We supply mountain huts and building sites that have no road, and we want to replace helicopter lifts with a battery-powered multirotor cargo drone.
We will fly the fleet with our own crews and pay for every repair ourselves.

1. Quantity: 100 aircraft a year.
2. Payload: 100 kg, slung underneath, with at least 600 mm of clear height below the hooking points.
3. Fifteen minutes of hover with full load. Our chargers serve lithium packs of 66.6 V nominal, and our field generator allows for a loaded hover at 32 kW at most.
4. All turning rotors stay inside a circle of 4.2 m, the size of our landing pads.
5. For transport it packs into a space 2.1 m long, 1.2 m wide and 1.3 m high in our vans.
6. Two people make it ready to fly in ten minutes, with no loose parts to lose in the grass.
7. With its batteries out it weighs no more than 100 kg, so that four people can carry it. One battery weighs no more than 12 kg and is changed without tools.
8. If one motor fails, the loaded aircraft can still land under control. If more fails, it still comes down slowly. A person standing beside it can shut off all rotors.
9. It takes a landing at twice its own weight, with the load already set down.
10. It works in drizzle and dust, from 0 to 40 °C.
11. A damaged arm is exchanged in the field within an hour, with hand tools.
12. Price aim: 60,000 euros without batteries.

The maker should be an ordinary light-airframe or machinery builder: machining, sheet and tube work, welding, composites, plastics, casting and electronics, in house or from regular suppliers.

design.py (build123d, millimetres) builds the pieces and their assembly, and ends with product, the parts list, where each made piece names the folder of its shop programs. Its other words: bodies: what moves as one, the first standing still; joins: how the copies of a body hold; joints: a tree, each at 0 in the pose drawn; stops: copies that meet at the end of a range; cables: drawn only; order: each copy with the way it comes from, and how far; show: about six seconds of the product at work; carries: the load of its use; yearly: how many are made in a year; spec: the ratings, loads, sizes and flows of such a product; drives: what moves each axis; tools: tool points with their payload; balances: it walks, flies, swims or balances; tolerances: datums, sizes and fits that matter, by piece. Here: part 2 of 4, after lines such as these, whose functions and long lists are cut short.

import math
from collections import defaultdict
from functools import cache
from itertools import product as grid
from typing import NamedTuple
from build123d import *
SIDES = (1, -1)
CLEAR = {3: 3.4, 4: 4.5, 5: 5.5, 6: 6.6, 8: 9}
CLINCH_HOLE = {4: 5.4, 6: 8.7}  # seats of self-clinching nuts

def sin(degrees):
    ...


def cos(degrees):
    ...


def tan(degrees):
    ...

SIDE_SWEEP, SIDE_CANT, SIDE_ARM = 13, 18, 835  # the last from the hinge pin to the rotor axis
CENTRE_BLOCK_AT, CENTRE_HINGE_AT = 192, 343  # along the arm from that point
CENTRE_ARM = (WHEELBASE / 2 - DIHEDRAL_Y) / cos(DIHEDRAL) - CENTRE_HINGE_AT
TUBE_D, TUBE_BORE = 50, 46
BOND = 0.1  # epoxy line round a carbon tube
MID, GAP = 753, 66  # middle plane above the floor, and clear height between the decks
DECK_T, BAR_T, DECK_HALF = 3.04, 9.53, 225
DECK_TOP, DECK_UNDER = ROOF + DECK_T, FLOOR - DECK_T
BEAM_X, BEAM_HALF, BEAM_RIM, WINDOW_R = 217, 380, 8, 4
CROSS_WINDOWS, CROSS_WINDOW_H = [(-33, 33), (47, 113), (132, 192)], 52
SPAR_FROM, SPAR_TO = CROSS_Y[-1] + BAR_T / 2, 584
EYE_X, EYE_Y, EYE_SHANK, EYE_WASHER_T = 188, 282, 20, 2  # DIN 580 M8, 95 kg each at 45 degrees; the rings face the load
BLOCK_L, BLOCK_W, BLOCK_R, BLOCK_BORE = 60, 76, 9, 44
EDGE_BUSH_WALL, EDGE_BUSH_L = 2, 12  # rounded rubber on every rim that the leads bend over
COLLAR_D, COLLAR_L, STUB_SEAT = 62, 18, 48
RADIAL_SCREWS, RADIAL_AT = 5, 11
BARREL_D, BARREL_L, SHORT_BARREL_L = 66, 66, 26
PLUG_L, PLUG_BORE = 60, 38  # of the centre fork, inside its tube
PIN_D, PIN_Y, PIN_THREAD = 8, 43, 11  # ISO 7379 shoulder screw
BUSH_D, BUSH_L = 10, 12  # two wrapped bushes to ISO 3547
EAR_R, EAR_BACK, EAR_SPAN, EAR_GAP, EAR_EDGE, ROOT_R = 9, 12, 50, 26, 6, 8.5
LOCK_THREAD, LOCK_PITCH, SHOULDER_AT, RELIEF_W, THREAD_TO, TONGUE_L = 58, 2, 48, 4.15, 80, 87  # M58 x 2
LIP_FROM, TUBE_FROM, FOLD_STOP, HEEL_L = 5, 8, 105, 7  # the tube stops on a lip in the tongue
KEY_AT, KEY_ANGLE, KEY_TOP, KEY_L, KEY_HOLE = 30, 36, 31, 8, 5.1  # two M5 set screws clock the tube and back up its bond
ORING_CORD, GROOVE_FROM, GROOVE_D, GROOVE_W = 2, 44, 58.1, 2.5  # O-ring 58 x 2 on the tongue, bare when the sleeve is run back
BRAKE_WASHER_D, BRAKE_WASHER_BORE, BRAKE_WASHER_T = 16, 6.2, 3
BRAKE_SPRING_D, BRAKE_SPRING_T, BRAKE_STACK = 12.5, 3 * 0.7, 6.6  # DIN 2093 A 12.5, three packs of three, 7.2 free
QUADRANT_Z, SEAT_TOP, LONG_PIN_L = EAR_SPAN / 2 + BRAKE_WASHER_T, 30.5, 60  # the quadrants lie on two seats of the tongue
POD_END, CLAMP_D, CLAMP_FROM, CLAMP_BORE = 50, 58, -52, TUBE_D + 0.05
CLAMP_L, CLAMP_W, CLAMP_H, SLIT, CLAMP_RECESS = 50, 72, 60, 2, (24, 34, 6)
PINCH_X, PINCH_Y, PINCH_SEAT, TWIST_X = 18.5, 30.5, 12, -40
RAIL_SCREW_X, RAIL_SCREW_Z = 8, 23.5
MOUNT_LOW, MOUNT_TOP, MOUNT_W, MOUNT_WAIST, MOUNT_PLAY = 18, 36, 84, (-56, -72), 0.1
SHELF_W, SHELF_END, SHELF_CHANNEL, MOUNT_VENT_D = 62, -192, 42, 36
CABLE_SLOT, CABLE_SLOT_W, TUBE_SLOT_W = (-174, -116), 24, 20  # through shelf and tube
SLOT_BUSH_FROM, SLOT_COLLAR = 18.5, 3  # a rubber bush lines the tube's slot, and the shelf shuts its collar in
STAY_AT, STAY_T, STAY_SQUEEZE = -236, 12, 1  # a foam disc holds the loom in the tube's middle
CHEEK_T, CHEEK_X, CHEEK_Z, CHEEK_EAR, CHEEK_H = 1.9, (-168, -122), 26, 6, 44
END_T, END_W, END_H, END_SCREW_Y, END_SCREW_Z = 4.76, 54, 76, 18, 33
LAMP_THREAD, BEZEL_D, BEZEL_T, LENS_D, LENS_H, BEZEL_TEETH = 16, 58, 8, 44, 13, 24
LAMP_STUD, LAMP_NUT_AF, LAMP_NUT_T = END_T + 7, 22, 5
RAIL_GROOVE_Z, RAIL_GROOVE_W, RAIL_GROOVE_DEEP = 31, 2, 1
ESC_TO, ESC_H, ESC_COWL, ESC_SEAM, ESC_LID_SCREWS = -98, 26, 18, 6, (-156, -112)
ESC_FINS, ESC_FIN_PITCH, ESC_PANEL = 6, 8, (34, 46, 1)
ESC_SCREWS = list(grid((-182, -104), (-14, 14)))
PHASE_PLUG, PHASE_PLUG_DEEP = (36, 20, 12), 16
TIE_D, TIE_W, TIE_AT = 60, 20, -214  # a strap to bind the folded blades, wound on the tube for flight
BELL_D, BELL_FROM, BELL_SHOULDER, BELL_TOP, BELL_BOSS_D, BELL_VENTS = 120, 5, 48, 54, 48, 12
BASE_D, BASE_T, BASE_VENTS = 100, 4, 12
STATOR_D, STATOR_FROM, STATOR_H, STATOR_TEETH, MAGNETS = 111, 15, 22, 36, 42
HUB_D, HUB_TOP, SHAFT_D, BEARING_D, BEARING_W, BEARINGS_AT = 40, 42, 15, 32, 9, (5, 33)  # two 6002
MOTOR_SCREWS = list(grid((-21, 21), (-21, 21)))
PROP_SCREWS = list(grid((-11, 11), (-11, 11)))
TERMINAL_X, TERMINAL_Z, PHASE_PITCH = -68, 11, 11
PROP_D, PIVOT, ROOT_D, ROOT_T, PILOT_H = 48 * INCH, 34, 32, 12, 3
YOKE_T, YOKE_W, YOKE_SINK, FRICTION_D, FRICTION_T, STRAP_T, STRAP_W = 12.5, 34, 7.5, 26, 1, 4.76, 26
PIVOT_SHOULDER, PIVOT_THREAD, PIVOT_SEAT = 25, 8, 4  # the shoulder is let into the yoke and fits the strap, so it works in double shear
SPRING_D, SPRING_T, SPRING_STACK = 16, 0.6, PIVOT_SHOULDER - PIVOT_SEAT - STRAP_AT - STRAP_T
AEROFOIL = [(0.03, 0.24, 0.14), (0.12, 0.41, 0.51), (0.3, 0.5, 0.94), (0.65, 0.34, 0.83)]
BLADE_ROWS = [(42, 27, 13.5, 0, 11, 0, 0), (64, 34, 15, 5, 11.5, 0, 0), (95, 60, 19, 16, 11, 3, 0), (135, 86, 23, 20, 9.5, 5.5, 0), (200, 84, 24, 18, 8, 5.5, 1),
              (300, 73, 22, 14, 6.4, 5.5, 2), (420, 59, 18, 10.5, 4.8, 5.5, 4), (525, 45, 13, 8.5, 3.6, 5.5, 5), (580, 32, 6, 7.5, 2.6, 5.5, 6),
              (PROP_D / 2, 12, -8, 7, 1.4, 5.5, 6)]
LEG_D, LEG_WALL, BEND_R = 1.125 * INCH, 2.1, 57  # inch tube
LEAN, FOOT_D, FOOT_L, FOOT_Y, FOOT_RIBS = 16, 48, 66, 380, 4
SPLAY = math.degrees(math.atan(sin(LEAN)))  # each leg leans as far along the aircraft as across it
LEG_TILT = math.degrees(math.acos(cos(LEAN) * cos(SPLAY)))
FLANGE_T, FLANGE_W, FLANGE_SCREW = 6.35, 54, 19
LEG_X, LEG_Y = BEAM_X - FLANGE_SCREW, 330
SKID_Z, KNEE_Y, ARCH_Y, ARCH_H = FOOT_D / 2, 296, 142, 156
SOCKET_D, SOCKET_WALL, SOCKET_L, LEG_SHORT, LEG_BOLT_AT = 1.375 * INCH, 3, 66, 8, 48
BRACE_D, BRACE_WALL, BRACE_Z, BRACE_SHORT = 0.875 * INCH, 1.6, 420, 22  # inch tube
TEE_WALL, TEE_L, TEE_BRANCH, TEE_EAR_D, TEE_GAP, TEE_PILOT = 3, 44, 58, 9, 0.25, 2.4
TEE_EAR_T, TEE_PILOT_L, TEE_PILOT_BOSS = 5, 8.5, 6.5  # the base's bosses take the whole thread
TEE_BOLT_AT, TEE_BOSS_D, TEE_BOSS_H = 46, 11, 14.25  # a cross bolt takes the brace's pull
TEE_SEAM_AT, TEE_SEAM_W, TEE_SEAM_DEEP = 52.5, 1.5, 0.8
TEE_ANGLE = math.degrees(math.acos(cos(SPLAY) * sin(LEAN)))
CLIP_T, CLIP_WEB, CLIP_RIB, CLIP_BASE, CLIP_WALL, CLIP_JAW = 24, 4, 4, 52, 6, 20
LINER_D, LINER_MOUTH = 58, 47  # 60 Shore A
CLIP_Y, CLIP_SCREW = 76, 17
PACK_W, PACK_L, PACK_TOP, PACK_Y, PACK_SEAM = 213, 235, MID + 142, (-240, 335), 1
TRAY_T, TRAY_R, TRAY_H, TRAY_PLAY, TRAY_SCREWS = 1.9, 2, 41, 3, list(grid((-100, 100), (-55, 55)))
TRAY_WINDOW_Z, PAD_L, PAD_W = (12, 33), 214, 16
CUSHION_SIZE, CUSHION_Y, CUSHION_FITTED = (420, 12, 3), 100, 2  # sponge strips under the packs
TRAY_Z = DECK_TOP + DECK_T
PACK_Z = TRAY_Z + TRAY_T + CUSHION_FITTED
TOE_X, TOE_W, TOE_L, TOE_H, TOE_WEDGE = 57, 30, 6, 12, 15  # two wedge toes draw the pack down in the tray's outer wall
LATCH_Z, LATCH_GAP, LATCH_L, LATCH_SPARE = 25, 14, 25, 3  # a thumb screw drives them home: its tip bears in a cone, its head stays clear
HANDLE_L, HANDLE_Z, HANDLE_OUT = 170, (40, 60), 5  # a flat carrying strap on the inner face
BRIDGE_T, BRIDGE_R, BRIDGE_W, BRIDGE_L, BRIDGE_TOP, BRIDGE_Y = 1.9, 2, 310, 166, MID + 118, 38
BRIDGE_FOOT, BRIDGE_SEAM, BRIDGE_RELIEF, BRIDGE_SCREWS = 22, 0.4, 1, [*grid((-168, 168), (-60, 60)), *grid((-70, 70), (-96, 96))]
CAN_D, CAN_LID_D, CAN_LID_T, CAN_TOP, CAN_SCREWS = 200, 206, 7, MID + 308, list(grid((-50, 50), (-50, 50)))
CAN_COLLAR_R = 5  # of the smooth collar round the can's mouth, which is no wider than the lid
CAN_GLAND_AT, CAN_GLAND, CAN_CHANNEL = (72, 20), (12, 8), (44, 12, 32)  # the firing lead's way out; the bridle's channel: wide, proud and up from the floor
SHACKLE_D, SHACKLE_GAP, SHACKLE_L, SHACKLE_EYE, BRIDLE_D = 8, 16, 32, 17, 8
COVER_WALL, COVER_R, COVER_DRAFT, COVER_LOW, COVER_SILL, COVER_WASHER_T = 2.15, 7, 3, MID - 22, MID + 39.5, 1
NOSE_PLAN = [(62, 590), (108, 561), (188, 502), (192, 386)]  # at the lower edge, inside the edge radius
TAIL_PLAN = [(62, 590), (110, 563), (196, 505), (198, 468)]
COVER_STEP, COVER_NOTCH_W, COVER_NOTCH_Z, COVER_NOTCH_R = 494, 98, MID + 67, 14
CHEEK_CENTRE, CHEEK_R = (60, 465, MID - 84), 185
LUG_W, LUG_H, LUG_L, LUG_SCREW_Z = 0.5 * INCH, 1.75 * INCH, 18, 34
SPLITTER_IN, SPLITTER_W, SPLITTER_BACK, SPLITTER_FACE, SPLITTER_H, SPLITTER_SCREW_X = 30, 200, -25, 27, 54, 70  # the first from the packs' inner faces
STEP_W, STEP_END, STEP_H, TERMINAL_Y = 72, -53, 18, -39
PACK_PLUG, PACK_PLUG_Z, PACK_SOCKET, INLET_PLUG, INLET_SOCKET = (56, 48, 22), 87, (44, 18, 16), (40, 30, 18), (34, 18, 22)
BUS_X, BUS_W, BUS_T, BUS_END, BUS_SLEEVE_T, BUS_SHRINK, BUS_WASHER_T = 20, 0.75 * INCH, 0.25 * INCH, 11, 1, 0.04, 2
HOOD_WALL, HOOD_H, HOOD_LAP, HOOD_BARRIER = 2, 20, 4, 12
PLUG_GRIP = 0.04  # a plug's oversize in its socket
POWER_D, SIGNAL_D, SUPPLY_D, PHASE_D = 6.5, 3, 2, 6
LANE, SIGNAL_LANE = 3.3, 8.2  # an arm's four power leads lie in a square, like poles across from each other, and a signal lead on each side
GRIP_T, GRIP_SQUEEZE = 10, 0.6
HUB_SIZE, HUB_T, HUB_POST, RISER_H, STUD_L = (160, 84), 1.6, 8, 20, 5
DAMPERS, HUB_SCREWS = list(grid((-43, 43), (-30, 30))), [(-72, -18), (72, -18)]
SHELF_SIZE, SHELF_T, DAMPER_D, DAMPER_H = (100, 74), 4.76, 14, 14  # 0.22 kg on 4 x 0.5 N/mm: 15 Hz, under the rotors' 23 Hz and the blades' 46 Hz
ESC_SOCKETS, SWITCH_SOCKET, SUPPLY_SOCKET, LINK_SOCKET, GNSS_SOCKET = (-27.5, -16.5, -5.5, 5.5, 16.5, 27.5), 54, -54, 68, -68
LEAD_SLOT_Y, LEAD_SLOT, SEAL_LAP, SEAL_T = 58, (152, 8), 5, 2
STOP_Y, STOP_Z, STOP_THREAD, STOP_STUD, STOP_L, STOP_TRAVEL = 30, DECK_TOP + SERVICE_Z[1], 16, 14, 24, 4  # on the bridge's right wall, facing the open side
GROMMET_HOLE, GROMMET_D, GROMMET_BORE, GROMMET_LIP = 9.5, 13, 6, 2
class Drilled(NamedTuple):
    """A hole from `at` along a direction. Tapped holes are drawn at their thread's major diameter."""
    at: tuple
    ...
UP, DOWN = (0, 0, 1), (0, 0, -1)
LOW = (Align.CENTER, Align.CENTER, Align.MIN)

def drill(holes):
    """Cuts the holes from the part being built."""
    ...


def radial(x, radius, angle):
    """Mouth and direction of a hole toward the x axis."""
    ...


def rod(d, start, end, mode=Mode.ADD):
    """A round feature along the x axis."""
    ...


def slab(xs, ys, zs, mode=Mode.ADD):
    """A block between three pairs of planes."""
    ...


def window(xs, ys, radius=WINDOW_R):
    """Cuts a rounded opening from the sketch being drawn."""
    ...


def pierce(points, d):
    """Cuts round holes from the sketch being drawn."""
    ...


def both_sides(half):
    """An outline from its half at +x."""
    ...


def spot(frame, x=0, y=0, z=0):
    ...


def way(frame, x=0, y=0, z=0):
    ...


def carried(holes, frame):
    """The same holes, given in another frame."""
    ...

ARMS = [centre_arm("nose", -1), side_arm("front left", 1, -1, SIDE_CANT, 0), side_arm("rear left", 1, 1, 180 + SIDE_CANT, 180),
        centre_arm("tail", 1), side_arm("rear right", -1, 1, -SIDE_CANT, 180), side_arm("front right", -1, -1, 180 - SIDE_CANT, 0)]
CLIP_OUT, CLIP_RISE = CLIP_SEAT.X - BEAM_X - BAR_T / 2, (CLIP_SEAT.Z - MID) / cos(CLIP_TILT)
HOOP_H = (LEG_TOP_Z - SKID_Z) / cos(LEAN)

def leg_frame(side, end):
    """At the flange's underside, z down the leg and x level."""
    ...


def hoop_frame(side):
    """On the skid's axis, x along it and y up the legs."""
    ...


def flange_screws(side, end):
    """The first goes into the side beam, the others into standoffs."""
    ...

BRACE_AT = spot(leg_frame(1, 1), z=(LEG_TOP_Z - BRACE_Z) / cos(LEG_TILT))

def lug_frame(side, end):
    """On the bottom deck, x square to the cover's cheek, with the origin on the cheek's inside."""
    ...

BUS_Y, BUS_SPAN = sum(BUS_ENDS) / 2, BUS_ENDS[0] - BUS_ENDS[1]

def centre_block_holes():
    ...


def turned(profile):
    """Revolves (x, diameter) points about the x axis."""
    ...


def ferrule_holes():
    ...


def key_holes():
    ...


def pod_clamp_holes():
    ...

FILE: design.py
def pinch_holes():
    return [hole for s in SIDES for hole in (Drilled((s * PINCH_X, PINCH_Y, CLAMP_H / 2), DOWN, 9, CLAMP_H / 2 - PINCH_SEAT),
                                             Drilled((s * PINCH_X, PINCH_Y, PINCH_SEAT), DOWN, CLEAR[5], PINCH_SEAT),
                                             Drilled((s * PINCH_X, PINCH_Y, -SLIT / 2), DOWN, 5, 14, "tapped"))]


def make_pod_clamp():
    with BuildPart() as clamp:
        Box(CLAMP_L, CLAMP_W, CLAMP_H)
        for s in SIDES:
            with BuildSketch(Plane.XZ.offset(s * CLAMP_W / 2)):
                RectangleRounded(*CLAMP_RECESS[:2], 4.5)
            extrude(amount=-s * CLAMP_RECESS[2], mode=Mode.SUBTRACT)
        rod(CLAMP_D, CLAMP_FROM, POD_END)
        rod(CLAMP_BORE, CLAMP_FROM, POD_END, Mode.SUBTRACT)
        chamfer([e for k in (0, -1) for e in clamp.faces().sort_by(Axis.X)[k].edges()], 0.5)
        slab((CLAMP_FROM, POD_END), (0, CLAMP_W), (-SLIT / 2, SLIT / 2), Mode.SUBTRACT)
        drill(pod_clamp_holes() + pinch_holes())
    return clamp.part


def mount_face_holes():
    """Countersunk for the motor, plain for the controller; both are screwed on from the tube's side."""
    deck = MOUNT_TOP - CLAMP_H / 2
    return [*[Drilled((x, y, CLAMP_H / 2), UP, CLEAR[5], deck, sink=11.2) for x, y in MOTOR_SCREWS],
            *[Drilled((x, y, CLAMP_H / 2), UP, CLEAR[3], deck) for x, y in ESC_SCREWS]]


def mount_edge_holes():
    return [*[Drilled((a * RAIL_SCREW_X, b * MOUNT_W / 2, RAIL_SCREW_Z), (0, -b, 0), CLEAR[4], (MOUNT_W - CLAMP_W) / 2) for a, b in grid(SIDES, SIDES)],
            *[Drilled((x, b * SHELF_W / 2, CHEEK_Z), (0, -b, 0), 3, 7, "tapped") for x, b in grid(CHEEK_X, SIDES)],
            *[Drilled((POD_END, b * END_SCREW_Y, END_SCREW_Z), (-1, 0, 0), 3, 7, "tapped") for b in SIDES]]


def make_motor_mount():
    wide, narrow = MOUNT_WAIST
    with BuildPart() as mount:
        with BuildSketch(Plane.XY.offset(MOUNT_LOW)) as plan:
            half = [(SHELF_END, SHELF_W / 2), (narrow, SHELF_W / 2), (wide, MOUNT_W / 2), (POD_END, MOUNT_W / 2)]
            Polygon(*[(x, -y) for x, y in half], *half[::-1], align=None)
            fillet([v for v in plan.vertices() if SHELF_END < v.X < POD_END], 10)
            fillet([v for v in plan.vertices() if abs(v.X - SHELF_END) < 1 or abs(v.X - POD_END) < 1], 3)
            pierce([(0, 0)], MOUNT_VENT_D)
            window(CABLE_SLOT, (-CABLE_SLOT_W / 2, CABLE_SLOT_W / 2), 8)
        extrude(amount=MOUNT_TOP - MOUNT_LOW)
        with BuildSketch(Plane.XY.offset(MOUNT_LOW)) as channel:
            width = (CLAMP_W + MOUNT_PLAY) / 2
            half = [(SHELF_END - 1, SHELF_CHANNEL / 2), (narrow, SHELF_CHANNEL / 2), (wide + 4, width), (POD_END + 1, width)]
            Polygon(*[(x, -y) for x, y in half], *half[::-1], align=None)
            fillet([v for v in channel.vertices() if SHELF_END < v.X < POD_END], 10)
        extrude(amount=CLAMP_H / 2 - MOUNT_LOW, mode=Mode.SUBTRACT)
        for s in SIDES:
            slab((narrow, POD_END), (s * MOUNT_W / 2, s * (MOUNT_W / 2 - RAIL_GROOVE_DEEP)), (RAIL_GROOVE_Z, RAIL_GROOVE_Z + RAIL_GROOVE_W), Mode.SUBTRACT)
        drill(mount_face_holes() + mount_edge_holes())
    return mount.part


def make_slot_bush():
    """Lines the tube's slot, and flares toward the loom. z = 0 is the underside of its collar, on the tube's crown."""
    length, skirt = CABLE_SLOT[1] - CABLE_SLOT[0], SLOT_BUSH_FROM - TUBE_D / 2
    with BuildPart() as bush:
        with BuildSketch():
            SlotOverall(length + 2 * SLOT_COLLAR, TUBE_SLOT_W + 2 * SLOT_COLLAR)
        extrude(amount=(CLAMP_H - TUBE_D) / 2)
        with BuildSketch():
            SlotOverall(length - BOND, TUBE_SLOT_W - BOND)
        extrude(amount=skirt)
        with BuildSketch():
            SlotOverall(length - 2 * EDGE_BUSH_WALL, TUBE_SLOT_W - 2 * EDGE_BUSH_WALL)
        extrude(amount=TUBE_D, both=True, mode=Mode.SUBTRACT)
        fillet([edge for k in (0, -1) for edge in bush.faces().sort_by(Axis.Z)[k].inner_wires()[0].edges()], 1.5)
    return bush.part


def pod_cheek_blank():
    half = (CHEEK_X[1] - CHEEK_X[0]) / 2
    with BuildSketch() as cheek:
        RectangleRounded(2 * half + 14, CHEEK_H, 2)
        with GridLocations(2 * half, 0, 2, 1):
            SlotCenterToCenter(2 * CHEEK_Z, 2 * CHEEK_EAR, rotation=90)
        pierce(list(grid((-half, half), (-CHEEK_Z, CHEEK_Z))), CLEAR[3])
        SlotOverall(20, 7, mode=Mode.SUBTRACT)
    return cheek.sketch


def make_pod_cheek():
    with BuildPart() as cheek:
        extrude(pod_cheek_blank(), CHEEK_T)
    return cheek.part


END_SCREWS = list(grid((-END_SCREW_Y, END_SCREW_Y), (-END_SCREW_Z, END_SCREW_Z)))


def pod_end_holes():
    return [Drilled((x, y, END_T), DOWN, CLEAR[3], END_T) for x, y in END_SCREWS]


def pod_end_blank():
    with BuildSketch() as plate:
        RectangleRounded(END_W, END_H, 6)
        Circle(BEZEL_D / 2 + 1)
        pierce([(0, 0)], LAMP_THREAD + 0.5)
    return plate.sketch


def make_pod_end():
    with BuildPart() as plate:
        extrude(pod_end_blank(), END_T)
        drill(pod_end_holes())
    return plate.part


def yoke_holes():
    screws = [hole for x, y in PROP_SCREWS for hole in (Drilled((x, y, YOKE_T), DOWN, 7.5, YOKE_SINK), Drilled((x, y, YOKE_T), DOWN, CLEAR[4], YOKE_T))]
    return screws + [Drilled((0, s * PIVOT, YOKE_T - PIVOT_SEAT), DOWN, 6, YOKE_T - PIVOT_SEAT, "threaded") for s in SIDES]


def yoke_seats():
    return [Drilled((0, s * PIVOT, YOKE_T), DOWN, PIN_D, PIVOT_SEAT) for s in SIDES]


def make_blade_yoke():
    with BuildPart() as yoke:
        with BuildSketch() as plan:
            SlotCenterToCenter(2 * PIVOT, YOKE_W, rotation=90)
            Circle(BELL_BOSS_D / 2)
            fillet([v for v in plan.vertices() if 1 < abs(v.Y) < PIVOT - 1], 10)
            Circle(SHAFT_D / 2, mode=Mode.SUBTRACT)
        extrude(amount=YOKE_T)
        drill(yoke_holes() + yoke_seats())
    return yoke.part


def strap_holes():
    return [Drilled((0, s * PIVOT, STRAP_T), DOWN, PIN_D, STRAP_T, "reamed") for s in SIDES]


def strap_blank():
    with BuildSketch() as strap:
        SlotCenterToCenter(2 * PIVOT, STRAP_W, rotation=90)
    return strap.sketch


def make_blade_strap():
    with BuildPart() as strap:
        extrude(strap_blank(), STRAP_T)
        drill(strap_holes())
    return strap.part


# ---------------------------------------------------------------- Landing gear

def hoop_corners():
    """Corners of the tube's centre line, from one leg's top to the other's."""
    top = HOOP_H - LEG_SHORT * cos(SPLAY)
    half = [(LEG_Y + LEG_SHORT * sin(SPLAY), top), (LEG_Y + HOOP_H * tan(SPLAY), 0), (KNEE_Y, 0), (ARCH_Y, ARCH_H)]
    return both_sides(half)


def hoop_holes():
    holes = []
    for end in SIDES:
        leg = hoop_frame(1).inverse() * leg_frame(1, end)
        holes.append(Drilled(tuple(spot(leg, LEG_D / 2, 0, LEG_BOLT_AT)), tuple(way(leg, x=-1)), CLEAR[5], LEG_D))
    return holes


def make_leg_hoop():
    with BuildPart() as hoop:
        with BuildLine() as centre:
            FilletPolyline(*hoop_corners(), radius=BEND_R)
        for run in centre.wire().order_edges():
            with BuildSketch(Plane(run @ 0, x_dir=UP, z_dir=run % 0)):
                Circle(LEG_D / 2)
                Circle(LEG_D / 2 - LEG_WALL, mode=Mode.SUBTRACT)
            if run.geom_type == GeomType.LINE:
                extrude(amount=run.length)
            else:
                revolve(axis=Axis(run.arc_center, (run % 0).cross(run % 0.5)), revolution_arc=math.degrees(run.length / BEND_R))
        drill(hoop_holes())
    return hoop.part


def socket_holes():
    return [Drilled((SOCKET_D / 2, 0, LEG_BOLT_AT), (-1, 0, 0), CLEAR[5], SOCKET_D)]


def make_leg_socket():
    with BuildPart() as socket:
        with BuildSketch(Plane.XY.offset(SOCKET_L)):
            Circle(SOCKET_D / 2)
            Circle(SOCKET_D / 2 - SOCKET_WALL, mode=Mode.SUBTRACT)
        extrude(amount=-SOCKET_L - SOCKET_D)
        split(bisect_by=Plane((0, 0, 0), z_dir=(0, sin(LEG_TILT), cos(LEG_TILT))))
        drill(socket_holes())
    return socket.part


def flange_blank():
    with BuildSketch() as flange:
        RectangleRounded(FLANGE_W, FLANGE_W, 8)
        pierce([(x - LEG_X, y - LEG_Y) for x, y in flange_screws(1, 1)], CLEAR[5])
    return flange.sketch


def make_leg_flange():
    with BuildPart() as flange:
        extrude(flange_blank(), FLANGE_T)
    return flange.part


BRACE_HALF = BRACE_AT.X - BRACE_SHORT


def brace_holes():
    return [Drilled((s * (BRACE_AT.X - TEE_BOLT_AT), 0, BRACE_D / 2), DOWN, 4.2, BRACE_D) for s in SIDES]


def make_brace():
    with BuildPart() as brace:
        rod(BRACE_D, -BRACE_HALF, BRACE_HALF)
        rod(BRACE_D - 2 * BRACE_WALL, -BRACE_HALF, BRACE_HALF, Mode.SUBTRACT)
        drill(brace_holes())
    return brace.part


def tee_screws(hand):
    """Two ears behind the leg and two beside the brace; the brace runs along +x."""
    behind = [Vector(s * (TEE_L / 2 - TEE_EAR_D / 2 - 1), LEG_D / 2 + TEE_WALL + 3.5).rotate(Axis.Z, 180 - TEE_ANGLE) for s in SIDES]
    beside = [Vector(TEE_BRANCH / 2 + 4, s * (BRACE_D / 2 + TEE_WALL + 3.5)) for s in SIDES]
    return [(p.X, hand * p.Y) for p in behind + beside]


def tee_tubes(hand, wall, past=0):
    """The leg and the brace, thickened by a wall."""
    with BuildPart() as tubes:
        with Locations(Plane((0, 0, 0), x_dir=DOWN, z_dir=(-cos(TEE_ANGLE), hand * sin(TEE_ANGLE), 0))):
            Cylinder(LEG_D / 2 + wall, TEE_L + 2 * past)
        with Locations(Plane((0, 0, 0), x_dir=DOWN, z_dir=(1, 0, 0))):
            Cylinder(BRACE_D / 2 + wall, TEE_BRANCH + past, align=LOW)
    return tubes.part


def tee_half(hand, hole, depth):
    with BuildPart() as half:
        add(tee_tubes(hand, TEE_WALL))
        add(Pos(TEE_SEAM_AT, 0, 0) * Rot(Y=90) * ring(BRACE_D + 3 * TEE_WALL, BRACE_D + 2 * (TEE_WALL - TEE_SEAM_DEEP), TEE_SEAM_W), mode=Mode.SUBTRACT)
        with BuildSketch():
            for k, point in enumerate(tee_screws(hand)):
                with Locations(Pos(*point) * Rot(Z=hand * (90 - TEE_ANGLE, 90 - TEE_ANGLE, -90, 90)[k])):
                    with Locations((3, 0)):
                        SlotCenterToCenter(6, TEE_EAR_D)
        extrude(amount=TEE_EAR_T, taper=2)
        with BuildSketch():
            with Locations(*tee_screws(hand)):
                Circle(TEE_PILOT_BOSS / 2)
        extrude(amount=depth, taper=2)
        with BuildSketch():
            with Locations((TEE_BOLT_AT, 0)):
                Circle(TEE_BOSS_D / 2)
        extrude(amount=TEE_BOSS_H, taper=2)
        add(tee_tubes(hand, 0, 1), mode=Mode.SUBTRACT)
        split(bisect_by=Plane.XY.offset(TEE_GAP))
        drill([*[Drilled((x, y, 0), UP, hole, depth) for x, y in tee_screws(hand)], Drilled((TEE_BOLT_AT, 0, 0), UP, CLEAR[4], TEE_BOSS_H)])
    return half.part


def make_tee_cap():
    return tee_half(1, 3.2, TEE_EAR_T)


def make_tee_base():
    return tee_half(-1, TEE_PILOT, TEE_PILOT_L)


def make_foot():
    groove, rib = 3, 8
    with BuildPart() as foot:
        turned([(-FOOT_L / 2, LEG_D), (-FOOT_L / 2, FOOT_D - 9), (5 - FOOT_L / 2, FOOT_D), (FOOT_L / 2 - 5, FOOT_D), (FOOT_L / 2, FOOT_D - 9), (FOOT_L / 2, LEG_D)])
        with BuildSketch():
            with Locations((0, FOOT_D / 2)):
                with GridLocations(groove + rib, 0, FOOT_RIBS, 1):
                    Trapezoid(groove + 2, 7, 80, rotation=180)
        revolve(axis=Axis.X, mode=Mode.SUBTRACT)
    return foot.part


# ---------------------------------------------------------------- Arm clips

def clip_holes():
    return [Drilled((0, s * CLIP_SCREW, 0), (1, 0, 0), 5, 13, "tapped") for s in SIDES]


def make_arm_clip():
    """A ribbed bracket whose fork takes the stowed tube; the fork's mouth faces outward."""
    seat, ring = Vector(CLIP_OUT, CLIP_RISE), LINER_D / 2 + CLIP_WALL
    upper, lower = seat + Vector(-ring * cos(45), ring * sin(45)), seat + Vector(CLIP_JAW, -ring)
    with BuildSketch() as arm:
        Polygon((0, -CLIP_BASE / 2), (16, -CLIP_BASE / 2), lower, seat, upper, (0, CLIP_BASE / 2), align=None)
    with BuildSketch() as cells:
        add(arm.sketch)
        offset(amount=-CLIP_RIB, kind=Kind.INTERSECTION)
        Rectangle(42, 2 * CLIP_BASE + 60, mode=Mode.SUBTRACT)
        pierce([seat], 2 * ring + 2)
        heading = math.degrees(math.atan2(seat.Y, seat.X - 8))
        with Locations(Pos(8, 0) * Rot(Z=heading)):
            Rectangle(400, CLIP_RIB, mode=Mode.SUBTRACT)
            with Locations(*[(x, 0) for x in (52, 84, 112)]):
                Rectangle(CLIP_RIB, 200, mode=Mode.SUBTRACT)
        offset(amount=-3.5, kind=Kind.INTERSECTION)
        offset(amount=3.5)
    with BuildPart() as clip:
        with BuildSketch() as outline:
            add(arm.sketch)
            with Locations(seat):
                Circle(ring)
                Rectangle(CLIP_JAW, 2 * ring, align=(Align.MIN, Align.CENTER))
                Circle(LINER_D / 2, mode=Mode.SUBTRACT)
                Rectangle(ring, LINER_D, align=(Align.MIN, Align.CENTER), mode=Mode.SUBTRACT)
        extrude(amount=CLIP_T / 2, both=True)
        for s in SIDES:
            extrude(Pos(0, 0, s * CLIP_WEB / 2) * cells.sketch, CLIP_T, dir=(0, 0, s), mode=Mode.SUBTRACT)
        drill(clip_holes())
    return clip.part


def make_clip_liner():
    """Its lips give way to the tube and close behind it."""
    lip, flare = math.sqrt(TUBE_D ** 2 - LINER_MOUTH ** 2) / 2 + 1, LINER_D / 2 - 2.5
    with BuildPart() as liner:
        with BuildSketch():
            Circle(LINER_D / 2)
            Rectangle(CLIP_JAW, LINER_D, align=(Align.MIN, Align.CENTER))
            Circle(TUBE_D / 2, mode=Mode.SUBTRACT)
            half = [(0, LINER_MOUTH / 2), (lip, LINER_MOUTH / 2), (CLIP_JAW, flare), (LINER_D, flare)]
            Polygon(*[(x, -y) for x, y in half], *half[::-1], align=None, mode=Mode.SUBTRACT)
        extrude(amount=CLIP_T / 2, both=True)
    return liner.part


# ---------------------------------------------------------------- Trays and bridge

def flange(edge, width, thickness, radius, *legs):
    """Bends up or down from a sheet's edge. edge: on the sheet's middle plane, x outward; legs: corners of the middle line as (x, z)."""
    with BuildPart(mode=Mode.PRIVATE) as strip:
        with BuildLine(Plane.XZ) as middle:
            FilletPolyline((-1, 0), *legs, radius=radius + thickness / 2)
        with BuildSketch(Plane.YZ.offset(-1)):
            Rectangle(width, thickness)
        sweep(path=middle.wire())
    add(edge * strip.part)


TRAY_INSIDE = (2 * PACK_W + PACK_SEAM + TRAY_PLAY, PACK_L + LATCH_GAP)
TRAY_FLAT = tuple(size - 2 * TRAY_R for size in TRAY_INSIDE)
TRAY_END_WINDOWS = [(s * a, s * b) for s in SIDES for a, b in ((10, 88), (126, 200))]
TRAY_SIDE_WINDOWS = [(-104, -42), (-31, 31), (42, 104)]
TRAY_FLOOR_WINDOWS = [((s * 20, s * 84), (-92, 92)) for s in SIDES] + [((s * 116, s * 190), (-92, 92)) for s in SIDES]
TRAY_LATCHES = [s * (PACK_W + PACK_SEAM) / 2 for s in SIDES]


def make_pack_tray():
    """The wall at +y faces the middle of the aircraft and takes the packs' thumb screws; the windows opposite take their toes."""
    reach = TRAY_R + TRAY_T / 2
    with BuildPart() as tray:
        with BuildSketch():
            Rectangle(*TRAY_FLAT)
            pierce(TRAY_SCREWS, CLEAR[4])
            for xs, ys in TRAY_FLOOR_WINDOWS:
                window(xs, ys, 10)
        extrude(amount=TRAY_T)
        for turn in range(4):
            edge = Rot(Z=90 * turn) * Pos(TRAY_FLAT[turn % 2] / 2, 0, TRAY_T / 2)
            flange(edge, TRAY_FLAT[1 - turn % 2], TRAY_T, TRAY_R, (reach, 0), (reach, TRAY_H - TRAY_T / 2))
        for plane, spans, both in ((Plane.XZ, TRAY_END_WINDOWS, False), (Plane.YZ, TRAY_SIDE_WINDOWS, True)):
            with BuildSketch(plane):
                for a, b in spans:
                    with Locations(((a + b) / 2, sum(TRAY_WINDOW_Z) / 2)):
                        RectangleRounded(abs(b - a), TRAY_WINDOW_Z[1] - TRAY_WINDOW_Z[0], 2)
            extrude(amount=TRAY_INSIDE[0], both=both, mode=Mode.SUBTRACT)
        drill([Drilled((x, TRAY_FLAT[1] / 2, PACK_Z + LATCH_Z - TRAY_Z), (0, 1, 0), CLINCH_HOLE[6], 10) for x in TRAY_LATCHES])
    return tray.part


def tray_pad_blank():
    with BuildSketch() as pad:
        RectangleRounded(PAD_W, PAD_L, WINDOW_R)
        pierce({(0, y) for _, y in TRAY_SCREWS}, CLEAR[4])
    return pad.sketch


def make_tray_pad():
    with BuildPart() as pad:
        extrude(tray_pad_blank(), DECK_T)
    return pad.part


BRIDGE_H = BRIDGE_TOP - DECK_TOP
BRIDGE_FLAT = tuple(size - 2 * (BRIDGE_R + BRIDGE_T) for size in (BRIDGE_W, BRIDGE_L))
BRIDGE_WALLS = (BRIDGE_L, BRIDGE_W - 2 * (BRIDGE_T + BRIDGE_SEAM))  # the side walls lap the other two


def bridge_top():
    """With the can's screw holes, and the way of its gland."""
    with BuildSketch() as top:
        Rectangle(*BRIDGE_FLAT)
        pierce(CAN_SCREWS, CLEAR[5])
        pierce([CAN_GLAND_AT], CAN_GLAND[0] + 2)
    return top.sketch


def make_bridge():
    """A box over the avionics that carries the parachute can; each wall is screwed down by its own foot. z = 0 is its top's underside."""
    reach, drop = BRIDGE_R + BRIDGE_T / 2, BRIDGE_T - BRIDGE_H
    with BuildPart() as bridge:
        extrude(bridge_top(), BRIDGE_T)
        for turn in range(4):
            edge = Rot(Z=90 * turn) * Pos(BRIDGE_FLAT[turn % 2] / 2, 0, BRIDGE_T / 2)
            flange(edge, BRIDGE_FLAT[1 - turn % 2], BRIDGE_T, BRIDGE_R, (reach, 0), (reach, drop), (reach + BRIDGE_T / 2 + BRIDGE_FOOT, drop))
            with Locations(edge * Pos(reach, 0, drop / 2)):
                Box(BRIDGE_T, BRIDGE_WALLS[turn % 2], -drop - 2 * (reach + BRIDGE_RELIEF))
        drill([Drilled((x, y, drop), UP, CLEAR[4], BRIDGE_T) for x, y in BRIDGE_SCREWS])
        drill([Drilled((-BRIDGE_W / 2, STOP_Y, STOP_Z + BRIDGE_T - BRIDGE_TOP), (1, 0, 0), STOP_THREAD + 0.2, BRIDGE_T)])
    return bridge.part

# ---------------------------------------------------------------- Covers

def facetted(plan, roof, grow):
    """A drafted block on a half plan, cut back on both sides by roof facets, with rounded edges. A facet is three points, z above MID."""
    foot = 30
    with BuildPart() as core:
        with BuildSketch(Plane.XY.offset(COVER_LOW - foot)):
            Polygon(*both_sides(plan[::-1]), align=None)
            offset(amount=foot * tan(COVER_DRAFT), kind=Kind.INTERSECTION)
        extrude(amount=220, taper=COVER_DRAFT)
        for points, side in grid(roof, SIDES):
            a, b, c = (Vector(side * x, y, MID + z) for x, y, z in points)
            normal = (b - a).cross(c - a)
            if side > 0 or abs(normal.X) > 1e-6:
                split(bisect_by=Plane(a, z_dir=normal * math.copysign(1, normal.Z)), keep=Keep.BOTTOM)
        offset(amount=grow, kind=Kind.ARC)
    return core.part


def level(*points):
    """A facet that is level across the aircraft, through two (y, z) points."""
    return [(0, *points[0]), (10, *points[0]), (0, *points[1])]


WING_ROOF = [[(72, 386, 100), (190, 386, 66), (186, 494, 58)], [(60, 462, 96), (186, 497, 57), (100, 540, 30)]]
RIDGE_PLAN = [(58, 588), (74, 388)]
RIDGE_ROOF = [level((388, 132), (440, 133)), level((440, 133), (496, 127)), level((496, 127), (586, 60)),
              [(42, 388, 132), (36, 496, 127), (66, 388, 96)], [(36, 496, 127), (38, 586, 60), (56, 578, 44)]]
TAIL_ROOF = [level((468, 96), (505, 96)), level((505, 96), (586, 66)), [(50, 552, 82), (180, 514, 88), (108, 556, 56)]]
DOME_PLAN, DOME_ROOF = [(44, 546), (50, 474)], [level((474, 126), (546, 121))]  # over the tail receiver


@cache
def cover_form(nose, inset=0):
    """The cover's outside, or with the wall as inset the tool that it is drawn over."""
    grow = COVER_R - inset
    with BuildPart() as form:
        if nose:
            with Locations(*[Pos(s * CHEEK_CENTRE[0], *CHEEK_CENTRE[1:]) * Rot(Y=90) * Rot(Z=-90) for s in SIDES]):
                Sphere(CHEEK_R - inset)
            add(facetted(NOSE_PLAN, [], grow), mode=Mode.INTERSECT)
            add(facetted(NOSE_PLAN, WING_ROOF, grow))
            add(facetted(RIDGE_PLAN, RIDGE_ROOF, grow))
        else:
            add(facetted(TAIL_PLAN, TAIL_ROOF, grow))
            add(facetted(DOME_PLAN, DOME_ROOF, grow))
    return form.part


def cover_holes(nose):
    holes = []
    for side in SIDES:
        lug = Rot(Z=180 * nose) * lug_frame(side, -1 if nose else 1) * Pos(-LUG_SCREW_Z * tan(COVER_DRAFT), 0, LUG_SCREW_Z) * Rot(Y=-COVER_DRAFT)
        holes.append(Drilled(tuple(spot(lug, COVER_WALL + COVER_WASHER_T)), tuple(way(lug, x=-1)), CLEAR[4], COVER_WALL + 2))
    return holes


def cover(nose):
    with BuildPart() as shell:
        add(cover_form(nose))
        add(cover_form(nose, COVER_WALL), mode=Mode.SUBTRACT)
        split(bisect_by=Plane.XY.offset(COVER_LOW))
        slab((-DECK_HALF, DECK_HALF), (0, COVER_STEP), (0, COVER_SILL), Mode.SUBTRACT)
        with BuildSketch(Plane.XZ.offset(-SPAR_TO + 30)):
            with Locations((0, COVER_NOTCH_Z)):
                RectangleRounded(COVER_NOTCH_W, 200, COVER_NOTCH_R, align=(Align.CENTER, Align.MAX))
        extrude(amount=-60, mode=Mode.SUBTRACT)
        drill(cover_holes(nose))
    return shell.part


def make_nose_cover():
    return cover(True)


def make_tail_cover():
    return cover(False)


def cover_lug_holes():
    face = (-LUG_SCREW_Z * tan(COVER_DRAFT), 0, LUG_SCREW_Z)
    return [Drilled((-LUG_L / 2 - 1, 0, 0), UP, 4, 10, "tapped"), Drilled(face, (-cos(COVER_DRAFT), 0, -sin(COVER_DRAFT)), 4, 9, "tapped")]


def make_cover_lug():
    with BuildPart() as lug:
        with BuildSketch(Plane.XZ):
            Polygon((-LUG_L, 0), (0, 0), (-LUG_H * tan(COVER_DRAFT), LUG_H), (-LUG_L, LUG_H), align=None)
        extrude(amount=LUG_W / 2, both=True)
        drill(cover_lug_holes())
    return lug.part


# ---------------------------------------------------------------- Power and avionics

def bus_bar_holes():
    return [Drilled((0, s * BUS_SPAN / 2, BUS_T), DOWN, CLEAR[8], BUS_T) for s in SIDES]


def make_bus_bar():
    with BuildPart() as bar:
        Box(BUS_W, BUS_SPAN + 2 * BUS_END, BUS_T, align=LOW)
        drill(bus_bar_holes())
    return bar.part


def make_terminal_hood():
    """Stands on a splitter's step, laps the bars' sleeves, and keeps a barrier between the poles."""
    back, lane = STEP_END - HOOD_LAP, BUS_W / 2 + BUS_SLEEVE_T + 0.5
    with BuildPart() as hood:
        slab((-STEP_W / 2, STEP_W / 2), (back, SPLITTER_BACK - 0.3), (0, HOOD_H))
        fillet(hood.edges().filter_by(Axis.Z), HOOD_WALL)
        for s in SIDES:
            slab((s * HOOD_BARRIER / 2, s * (STEP_W / 2 - HOOD_WALL)), (back + HOOD_WALL, SPLITTER_BACK - HOOD_WALL), (0, HOOD_H - HOOD_WALL), Mode.SUBTRACT)
            slab((s * BUS_X - lane, s * BUS_X + lane), (back, back + HOOD_WALL), (0, BUS_T + BUS_SLEEVE_T + 0.45), Mode.SUBTRACT)
        drill([Drilled((0, TERMINAL_Y, 0), UP, CLEAR[4], HOOD_H)])
    return hood.part


GRIP_SIZE = (CROSS_WINDOWS[0][1] - CROSS_WINDOWS[0][0] + GRIP_SQUEEZE, CROSS_WINDOW_H + GRIP_SQUEEZE)
GRIP_EYE = (2 * SIGNAL_LANE + SIGNAL_D + 0.6, 4 * LANE)


def make_lead_grip():
    """Is squeezed into a cross member's window, and so shuts on the loom. The knife cut that lets the loom in is not drawn"""
    with BuildPart() as grip:
        with BuildSketch():
            RectangleRounded(*GRIP_SIZE, WINDOW_R)
            RectangleRounded(*GRIP_EYE, LANE, mode=Mode.SUBTRACT)
        extrude(amount=GRIP_T)
    return grip.part


def make_loom_stay():
    """Is squeezed into the tube behind the slots. The knife cut that lets the loom in is not drawn"""
    with BuildPart() as stay:
        with BuildSketch():
            Circle((TUBE_BORE + STAY_SQUEEZE) / 2)
            RectangleRounded(*GRIP_EYE, LANE, mode=Mode.SUBTRACT)
        extrude(amount=STAY_T)
    return stay.part


def lead_seal_blank():
    """Closes a slot in the top deck round the hub's leads. Its slits for their plugs are left out"""
    with BuildSketch() as seal:
        RectangleRounded(*[size + 2 * SEAL_LAP for size in LEAD_SLOT], WINDOW_R)
        pierce([(x, 0) for x in (*ESC_SOCKETS, SWITCH_SOCKET, LINK_SOCKET, GNSS_SOCKET)], SIGNAL_D + 0.2)
        with Locations((SUPPLY_SOCKET, 0)):
            SlotCenterToCenter(SUPPLY_D + 0.5, SUPPLY_D + 0.2, mode=Mode.SUBTRACT)
    return seal.sketch


def make_lead_seal():
    with BuildPart() as seal:
        extrude(lead_seal_blank(), SEAL_T)
    return seal.part


def avionics_shelf_blank():
    with BuildSketch() as shelf:
        RectangleRounded(*SHELF_SIZE, 7)
        pierce(DAMPERS, CLEAR[3])
    return shelf.sketch


def make_avionics_shelf():
    with BuildPart() as shelf:
        extrude(avionics_shelf_blank(), SHELF_T)
    return shelf.part


def make_hub_board():
    with BuildPart() as board:
        with BuildSketch():
            Rectangle(*HUB_SIZE)
            pierce(DAMPERS + HUB_SCREWS, 3.2)
        extrude(amount=HUB_T)
    return board.part


# ---------------------------------------------------------------- Bought units

def lathed(profile):
    """Revolves (radius, z) points about the z axis."""
    with BuildSketch(Plane.XZ) as section:
        Polygon(*profile, align=None)
    revolve(section.sketch, Axis.Z)


def disc(d, start, end, mode=Mode.ADD):
    """A round feature along the z axis."""
    with Locations((0, 0, start)):
        Cylinder(d / 2, end - start, align=LOW, mode=mode)


def ring(d, bore, height):
    with BuildPart() as part:
        disc(d, 0, height)
        disc(bore, 0, height, Mode.SUBTRACT)
    return part.part


def key_seats(frame):
    """Holes in a tube for the tongue's set screws; frame: the fold joint as seen from the tube."""
    return carried([hole._replace(d=KEY_HOLE, kind="plain") for hole in key_holes()], frame)


def pod_tube(start, root_holes):
    """Carbon tube in the pod's frame, cut and slotted for the controllers' leads, and drilled at both ends in one jig."""
    with BuildPart() as tube:
        rod(TUBE_D, start, POD_END)
        rod(TUBE_BORE, start, POD_END, Mode.SUBTRACT)
        with BuildSketch():
            with Locations((sum(CABLE_SLOT) / 2, 0)):
                SlotOverall(CABLE_SLOT[1] - CABLE_SLOT[0], TUBE_SLOT_W)
        extrude(amount=TUBE_D, both=True, mode=Mode.SUBTRACT)
        drill([Drilled(*radial(TWIST_X, TUBE_D / 2, 180), CLEAR[4], TUBE_D), *root_holes])
    return tube.part


def make_side_tube():
    """Drilled for a hinge that leans either way, so that one tube serves all four arms."""
    return pod_tube(TUBE_FROM - SIDE_ARM, [hole for s in SIDES for hole in key_seats(Pos(-SIDE_ARM, 0, 0) * Rot(X=s * SIDE_CANT))])


def make_centre_tube():
    return pod_tube(SHORT_BARREL_L - CENTRE_ARM, carried(ferrule_holes(), ARMS[0].pod.inverse() * ARMS[0].hinge))


def make_stub_tube():
    end = CENTRE_HINGE_AT - CENTRE_BLOCK_AT - TUBE_FROM
    with BuildPart() as tube:
        rod(TUBE_D, -STUB_SEAT, end)
        rod(TUBE_BORE, -STUB_SEAT, end, Mode.SUBTRACT)
        drill([hole._replace(d=CLEAR[4], depth=10) for hole in centre_block_holes()[-RADIAL_SCREWS:]])
        drill(key_seats(ARMS[0].block.inverse() * ARMS[0].hinge))
    return tube.part


MOTOR_THREADS = [Drilled((x, y, 0), UP, 5, 9, "threaded") for x, y in MOTOR_SCREWS]
BELL_THREADS = [Drilled((x, y, BELL_TOP), DOWN, 4, 9, "threaded") for x, y in PROP_SCREWS]


def make_motor_base():
    seat, top = BEARING_D / 2, BEARINGS_AT[0] + BEARING_W
    with BuildPart() as base:
        lathed([(seat, 0), (BASE_D / 2, 0), (BASE_D / 2, BASE_T), (36, BASE_T), (34, 10), (HUB_D / 2, 10), (HUB_D / 2, HUB_TOP), (seat, HUB_TOP), (seat, BEARINGS_AT[1]),
                (seat - 2, BEARINGS_AT[1]), (seat - 2, top), (seat, top)])
        with PolarLocations(BASE_D / 2, BASE_VENTS, start_angle=180 / BASE_VENTS):
            Box(16, 12, BASE_T, align=LOW, mode=Mode.SUBTRACT)
        slab((TERMINAL_X, -40), (-19, 19), (0, BASE_T))
        slab((TERMINAL_X, -BELL_D / 2 - 2), (-19, 19), (0, TERMINAL_Z + 6))
        drill(MOTOR_THREADS)
    return base.part


def make_motor_stator():
    """Laminated stack on its spider, with the wound teeth."""
    with BuildPart() as stator:
        with BuildSketch(Plane.XY.offset(STATOR_FROM)):
            with PolarLocations(STATOR_D / 2 - 9, STATOR_TEETH):
                Rectangle(17.6, 6)
            Circle(STATOR_D / 2 - 16)
            Circle(STATOR_D / 2 - 22, mode=Mode.SUBTRACT)
            with PolarLocations(HUB_D / 2 + 7, 6):
                Rectangle(16, 5)
            Circle(HUB_D / 2 + 3)
            Circle(HUB_D / 2, mode=Mode.SUBTRACT)
        extrude(amount=STATOR_H)
    return stator.part


def make_motor_bearing():
    return ring(BEARING_D, SHAFT_D, BEARING_W)


def make_motor_bell():
    rim, boss = BELL_D / 2, BELL_BOSS_D / 2
    with BuildPart() as bell:
        lathed([(0, 2), (SHAFT_D / 2 + 2, 2), (SHAFT_D / 2 + 2, BEARINGS_AT[0]), (SHAFT_D / 2, BEARINGS_AT[0]), (SHAFT_D / 2, HUB_TOP), (10, HUB_TOP),
                (10, HUB_TOP + 2), (boss, HUB_TOP + 2), (boss + 4, BELL_SHOULDER + 2), (rim - 5, BELL_SHOULDER + 2), (rim - 2, BELL_SHOULDER - 1), (rim - 2, BELL_FROM),
                (rim, BELL_FROM), (rim, BELL_SHOULDER), (rim - 4, BELL_SHOULDER + 4), (boss + 2, BELL_TOP - 1), (boss, BELL_TOP),
                (SHAFT_D / 2 - 0.02, BELL_TOP), (SHAFT_D / 2 - 0.02, BELL_TOP + PILOT_H), (0, BELL_TOP + PILOT_H)])
        with Locations((0, 0, BELL_SHOULDER - 1)):
            with PolarLocations(rim - 2, BELL_VENTS):
                Box(10, 9, 3, mode=Mode.SUBTRACT)
        drill(BELL_THREADS)
    return bell.part


def make_motor_magnets():
    with BuildPart() as magnets:
        disc(BELL_D - 4, STATOR_FROM, STATOR_FROM + STATOR_H)
        with BuildSketch(Plane.XY.offset(STATOR_FROM)):
            RegularPolygon(STATOR_D / 2 + 0.5, MAGNETS, major_radius=False)
        extrude(amount=STATOR_H, mode=Mode.SUBTRACT)
    return magnets.part


ESC_THREADS = [Drilled((x, y, 0), UP, 3, 6, "threaded") for x, y in ESC_SCREWS]
GLAND_DROP = 4


def gripping(socket):
    wide, deep, high = socket
    return wide + PLUG_GRIP, deep, high + PLUG_GRIP


def make_speed_controller():
    """A case on a lid, finned inboard of a raised panel, with a ribbed cowl over the motor's socket."""
    mouth, cowl_w, cowl_h = ESC_TO + ESC_COWL, PHASE_PLUG[0] + 8, ESC_H - 5
    with BuildPart() as esc:
        slab((SHELF_END, ESC_TO), (-SHELF_W / 2, SHELF_W / 2), (0, ESC_H))
        chamfer(esc.faces().sort_by(Axis.Z)[-1].edges(), 3)
        with Locations((SHELF_END + (ESC_FINS + 1) * ESC_FIN_PITCH / 2, 0, ESC_H)):
            with GridLocations(ESC_FIN_PITCH, 0, ESC_FINS, 1):
                Box(ESC_FIN_PITCH / 2, SHELF_W, 9, mode=Mode.SUBTRACT)
        with BuildSketch(Plane.XY.offset(ESC_H)):
            with Locations((ESC_TO - 5, 0)):
                RectangleRounded(*ESC_PANEL[:2], 3, align=(Align.MAX, Align.CENTER))
        extrude(amount=ESC_PANEL[2])
        with BuildSketch(Plane.XY.offset(ESC_SEAM)):
            with Locations(((SHELF_END + ESC_TO) / 2, 0)):
                Rectangle(ESC_TO - SHELF_END, SHELF_W)
                Rectangle(ESC_TO - SHELF_END - 1.2, SHELF_W - 1.2, mode=Mode.SUBTRACT)
        extrude(amount=0.8, mode=Mode.SUBTRACT)
        for x, s in grid(ESC_LID_SCREWS, SIDES):
            with Locations(Plane((x, s * SHELF_W / 2, 2 * ESC_SEAM), z_dir=(0, s, 0))):
                Cone(2.8, 1.8, 1.4, align=LOW)
        for start, length, proud in [(ESC_TO, ESC_COWL, 0), *[(ESC_TO + k * ESC_COWL / 3 + 2, 2.5, 2) for k in range(3)]]:
            with BuildSketch(Plane.YZ.offset(start)) as arch:
                Rectangle(cowl_w + 2 * proud, cowl_h + proud, align=(Align.CENTER, Align.MIN))
                fillet(arch.vertices().group_by(Axis.Y)[-1], 6 + proud)
            extrude(amount=length)
        with Locations(Pos(mouth, 0, TERMINAL_Z) * Rot(Z=90) * Pos(0, PHASE_PLUG_DEEP, 0)):
            Box(*PHASE_PLUG, align=(Align.CENTER, Align.MAX, Align.CENTER), mode=Mode.SUBTRACT)
        with BuildSketch():
            with Locations((sum(CABLE_SLOT) / 2, 0)):
                SlotOverall(CABLE_SLOT[1] - CABLE_SLOT[0] - 4, CABLE_SLOT_W - 2)
        extrude(amount=-GLAND_DROP)
        drill(ESC_THREADS)
    return esc.part


def flat_plug(size):
    """From its nose at y = 0; its keys and latch are left out"""
    with BuildPart() as plug:
        Box(*gripping(size), align=(Align.CENTER, Align.MIN, Align.CENTER))
        chamfer(plug.faces().sort_by(Axis.Y)[0].edges(), 0.8)
    return plug.part


def make_phase_plug():
    return flat_plug(PHASE_PLUG)


def make_lamp():
    with BuildPart() as lamp:
        with BuildSketch():
            Circle(BEZEL_D / 2)
            with PolarLocations(BEZEL_D / 2, BEZEL_TEETH):
                Rectangle(5, 3, mode=Mode.SUBTRACT)
        extrude(amount=BEZEL_T)
        with BuildSketch(Plane.XZ):
            with BuildLine():
                Polyline((0, BEZEL_T + LENS_H), (0, BEZEL_T), (LENS_D / 2, BEZEL_T), (LENS_D / 2, BEZEL_T + 4))
                TangentArc((0, BEZEL_T + LENS_H), (LENS_D / 2, BEZEL_T + 4), tangent=(1, 0))
            make_face()
        revolve(axis=Axis.Z)
        disc(LAMP_THREAD, -LAMP_STUD, 0)
    return lamp.part


LAMP_NUT_THREADS = [Drilled((0, 0, 0), UP, LAMP_THREAD, LAMP_NUT_T, "threaded")]


def make_lamp_nut():
    with BuildPart() as nut:
        with BuildSketch():
            RegularPolygon(LAMP_NUT_AF / 2, 6, major_radius=False)
        extrude(amount=LAMP_NUT_T)
        drill(LAMP_NUT_THREADS)
    return nut.part


def blade(hand):
    """Along +x from its pivot. hand 1 turns anticlockwise seen from above."""
    with BuildPart() as part:
        for radius, chord, lead, pitch, thick, camber, rise in BLADE_ROWS:
            with BuildSketch(Plane.YZ.offset(radius - PIVOT)):
                with BuildLine():
                    for face in SIDES:
                        line = [(0, 0), *[(along * chord, bow * camber / 100 * chord + face * half * thick) for along, half, bow in AEROFOIL], (chord, 0)]
                        points = [Vector(lead - back, high).rotate(Axis.Z, pitch) for back, high in line]
                        Spline(*[(hand * p.X, p.Y + rise) for p in points])
                make_face()
        loft()
        Cylinder(ROOT_D / 2, ROOT_T)
        Cylinder(PIN_D / 2 + 0.02, ROOT_T, mode=Mode.SUBTRACT)
    return part.part


def make_upper_blade():
    return blade(1)


def make_lower_blade():
    """The opposite hand, so that the torques of a pair cancel."""
    return blade(-1)


def shoulder_screw(shoulder, thread, head):
    """An 8 mm shoulder with an M6 end."""
    with BuildPart() as screw:
        lathed([(0, -shoulder - thread), (2.5, -shoulder - thread), (3, 0.5 - shoulder - thread), (3, -shoulder), (PIN_D / 2 - 0.015, -shoulder),
                (PIN_D / 2 - 0.015, 0), (6.5, 0), (6.5, head - 0.5), (6, head), (0, head)])
        with BuildSketch(Plane.XY.offset(head)):
            RegularPolygon(2, 6, major_radius=False)
        extrude(amount=-3, mode=Mode.SUBTRACT)
    return screw.part


def make_blade_bolt():
    return shoulder_screw(PIVOT_SHOULDER, PIVOT_THREAD, 3.5)


def make_hinge_pin():
    return shoulder_screw(EAR_SPAN, PIN_THREAD, 5.5)


def make_long_hinge_pin():
    return shoulder_screw(LONG_PIN_L, PIN_THREAD, 5.5)


def make_brake_washer():
    return ring(BRAKE_WASHER_D, BRAKE_WASHER_BORE, BRAKE_WASHER_T)


def make_hinge_bush():
    return ring(BUSH_D + 0.04, PIN_D + 0.02, BUSH_L)


def make_blade_washer():
    return ring(FRICTION_D, PIN_D + 0.2, FRICTION_T)


def spring_stack(d, hole, thickness, height):
    """Three disc springs in series, or three nested packs, as fitted."""
    bore, rim, cone = hole / 2, d / 2, height / 3 - thickness
    first, second = height / 3, 2 * height / 3
    with BuildPart() as stack:
        lathed([(bore, cone), (rim, 0), (rim, first - cone), (bore + 0.4, first), (rim, first + cone), (rim, second + thickness), (bore, height),
                (bore, second + cone), (rim - 0.4, second), (bore, second - cone)])
    return stack.part


def make_disc_springs():
    return spring_stack(SPRING_D, PIN_D + 0.2, SPRING_T, SPRING_STACK)


def make_brake_springs():
    return spring_stack(BRAKE_SPRING_D, BRAKE_WASHER_BORE, BRAKE_SPRING_T, BRAKE_STACK)


def make_blade_tie():
    return ring(TIE_D, TUBE_D, TIE_W)


def make_cover_washer():
    return ring(9, 4.3, COVER_WASHER_T)


def make_grommet():
    with BuildPart() as grommet:
        bore, waist, rim = GROMMET_BORE / 2, GROMMET_HOLE / 2, GROMMET_D / 2
        lathed([(bore, -GROMMET_LIP), (waist, -GROMMET_LIP), (rim, 0), (waist, 0), (waist, DECK_T), (rim, DECK_T), (waist, DECK_T + GROMMET_LIP), (bore, DECK_T + GROMMET_LIP)])
    return grommet.part


def edge_bush(bore, flange):
    """Lines a bore from z = 0, and rounds its rim."""
    with BuildPart() as bush:
        disc(bore - BOND, 0, EDGE_BUSH_L)
        disc(flange, -EDGE_BUSH_WALL, 0)
        disc(bore - 2 * EDGE_BUSH_WALL, -EDGE_BUSH_WALL, EDGE_BUSH_L, Mode.SUBTRACT)
        fillet(bush.faces().sort_by(Axis.Z)[0].inner_wires()[0].edges(), 1.5 * EDGE_BUSH_WALL)
    return bush.part


def make_edge_bush():
    return edge_bush(BLOCK_BORE, TUBE_D - 1)


def make_plug_bush():
    return edge_bush(PLUG_BORE, PLUG_BORE + 6)


def make_tube_bush():
    return edge_bush(TUBE_BORE, TUBE_D - 0.5)


def make_o_ring():
    with BuildPart() as seal:
        Torus((LOCK_THREAD + ORING_CORD) / 2, ORING_CORD / 2)
    return seal.part


def make_pack():
    inner, toe_top = PACK_L / 2, TRAY_Z + TRAY_WINDOW_Z[1] - PACK_Z
    tip = LATCH_L - LATCH_SPARE - TRAY_T - LATCH_GAP
    with BuildPart() as pack:
        Box(PACK_W, PACK_L, PACK_TOP - PACK_Z, align=LOW)
        chamfer(pack.faces().sort_by(Axis.Z)[0].edges(), 3)
        for s in SIDES:  # clears the tray's screws
            slab((-18, 18), (s * 36, s * 74), (0, 4), Mode.SUBTRACT)
        for s in SIDES:
            with BuildSketch(Plane.YZ.offset(s * TOE_X)):
                Polygon((-inner, toe_top), (-inner - TOE_L, toe_top - TOE_L * tan(TOE_WEDGE)), (-inner - TOE_L, toe_top - TOE_H + 2), (-inner, toe_top - TOE_H), align=None)
            extrude(amount=TOE_W / 2, both=True)
        slab((-HANDLE_L / 2, HANDLE_L / 2), (inner, inner + HANDLE_OUT), HANDLE_Z)
        slab((15 - HANDLE_L / 2, HANDLE_L / 2 - 15), (inner, inner + HANDLE_OUT - 2), HANDLE_Z, Mode.SUBTRACT)
        with Locations((0, inner - PACK_SOCKET[1] / 2, PACK_PLUG_Z)):
            Box(*PACK_SOCKET, mode=Mode.SUBTRACT)
        with Locations(Plane((0, inner, LATCH_Z), z_dir=(0, -1, 0))):  # a steel seat for the thumb screw's chamfered tip
            Cone(tip + 2.4, 0, tip + 2.4, align=LOW, mode=Mode.SUBTRACT)
    return pack.part


def make_cushion():
    with BuildPart() as strip:
        Box(*CUSHION_SIZE, align=LOW)
    return strip.part


def make_pack_plug():
    """Right-angled: its leads leave toward the centre line."""
    with BuildPart() as plug:
        Box(*PACK_PLUG, align=(Align.CENTER, Align.MIN, Align.CENTER))
        chamfer(plug.faces().sort_by(Axis.Y)[-1].edges(), 1.5)
        Box(*gripping(PACK_SOCKET), align=(Align.CENTER, Align.MAX, Align.CENTER))
    return plug.part


def make_inlet_plug():
    """Right-angled too, with its leads toward the centre line."""
    with BuildPart() as plug:
        Box(*INLET_PLUG, align=LOW)
        chamfer(plug.edges().filter_by(Axis.Z), 0.8)
        Box(INLET_SOCKET[0] + PLUG_GRIP, INLET_SOCKET[1] + PLUG_GRIP, INLET_SOCKET[2], align=(Align.CENTER, Align.CENTER, Align.MAX))
    return plug.part


def make_thumb_screw():
    with BuildPart() as screw:
        lathed([(0, -LATCH_L), (2.4, -LATCH_L), (3, 0.6 - LATCH_L), (3, 0), (6, 0), (6, 10), (12, 10), (12, 15), (0, 15)])
    return screw.part


CAN_THREADS = [Drilled((x, y, 0), UP, 5, 10, "threaded") for x, y in CAN_SCREWS]


def make_parachute():
    """Its wall ends inside the collar. The lid's plug rests on the collar's inner half, and leaves the whole round bare when it goes."""
    height, (wide, proud, mouth) = CAN_TOP - BRIDGE_TOP, CAN_CHANNEL
    collar = height - CAN_LID_T - CAN_COLLAR_R - 1
    with BuildPart() as can:
        disc(CAN_D, 0, collar)
        disc(CAN_LID_D - 2 * CAN_COLLAR_R, collar, height - CAN_LID_T)  # the lid's plug
        with BuildSketch(Plane.XY.offset(mouth)):
            with Locations((0, CAN_D / 2)):
                RectangleRounded(wide, 2 * proud, 6)
        extrude(amount=height - CAN_LID_T - mouth)
        with Locations(CAN_GLAND_AT):
            Cylinder(CAN_GLAND[0] / 2, CAN_GLAND[1], align=(Align.CENTER, Align.CENTER, Align.MAX))
        with Locations((0, 0, collar)):
            Torus(CAN_LID_D / 2 - CAN_COLLAR_R, CAN_COLLAR_R)
        disc(CAN_LID_D, height - CAN_LID_T, height)
        fillet(can.faces().sort_by(Axis.Z)[-1].edges(), 3)
        drill(CAN_THREADS)
    return can.part


SHACKLE_SPAN = SHACKLE_GAP + 2 * SHACKLE_D + 0.4
SHACKLE_THREADS = [Drilled((0, -SHACKLE_SPAN / 2, 0), (0, 1, 0), SHACKLE_D, SHACKLE_D + 0.4, "threaded")]


def make_shackle():
    """A D shackle's bow, about its pin along y."""
    middle, crown = (SHACKLE_GAP + SHACKLE_D) / 2, SHACKLE_L + SHACKLE_D / 2 - SHACKLE_GAP / 2
    with BuildPart() as bow:
        with BuildSketch(Plane.XY.offset(crown)) as bar:
            with Locations((0, middle)):
                Circle(SHACKLE_D / 2)
        revolve(axis=Axis((0, 0, crown), (1, 0, 0)), revolution_arc=180)
        with GridLocations(0, 2 * middle, 1, 2):
            Cylinder(SHACKLE_D / 2, crown, align=LOW)
            Cylinder(SHACKLE_EYE / 2, SHACKLE_D + 0.4, rotation=(90, 0, 0))
        drill([Drilled((0, 0, 0), (0, 1, 0), SHACKLE_D + 0.3, SHACKLE_GAP + 1), *SHACKLE_THREADS])
    return bow.part


def make_shackle_pin():
    """From its collar, toward -z. It tightens on the collar; the lock wire through its eye is not drawn"""
    with BuildPart() as pin:
        disc(SHACKLE_D, -SHACKLE_SPAN, 0)
        disc(SHACKLE_D + 4, 0, 2)
        slab((-6, 6), (-2, 2), (2, 12))
    return pin.part


def make_eye_bolt():
    """DIN 580 M8; the ring hangs at +z."""
    with BuildPart() as eye:
        disc(8, -EYE_SHANK, 0)
        disc(20, 0, 6)
        with Locations(Plane.XZ.shift_origin((0, 0, 18.5))):
            Torus(14, 4)
    return eye.part


def make_eye_washer():
    return ring(24, 8.4, EYE_WASHER_T)


SPLITTER_THREADS = [*[Drilled((s * SPLITTER_SCREW_X, 0, 0), UP, 4, 9, "threaded") for s in SIDES], Drilled((0, TERMINAL_Y, STEP_H), DOWN, 4, 13, "threaded"),
                    *[Drilled((s * BUS_X, TERMINAL_Y, STEP_H), DOWN, 8, 14, "threaded") for s in SIDES]]
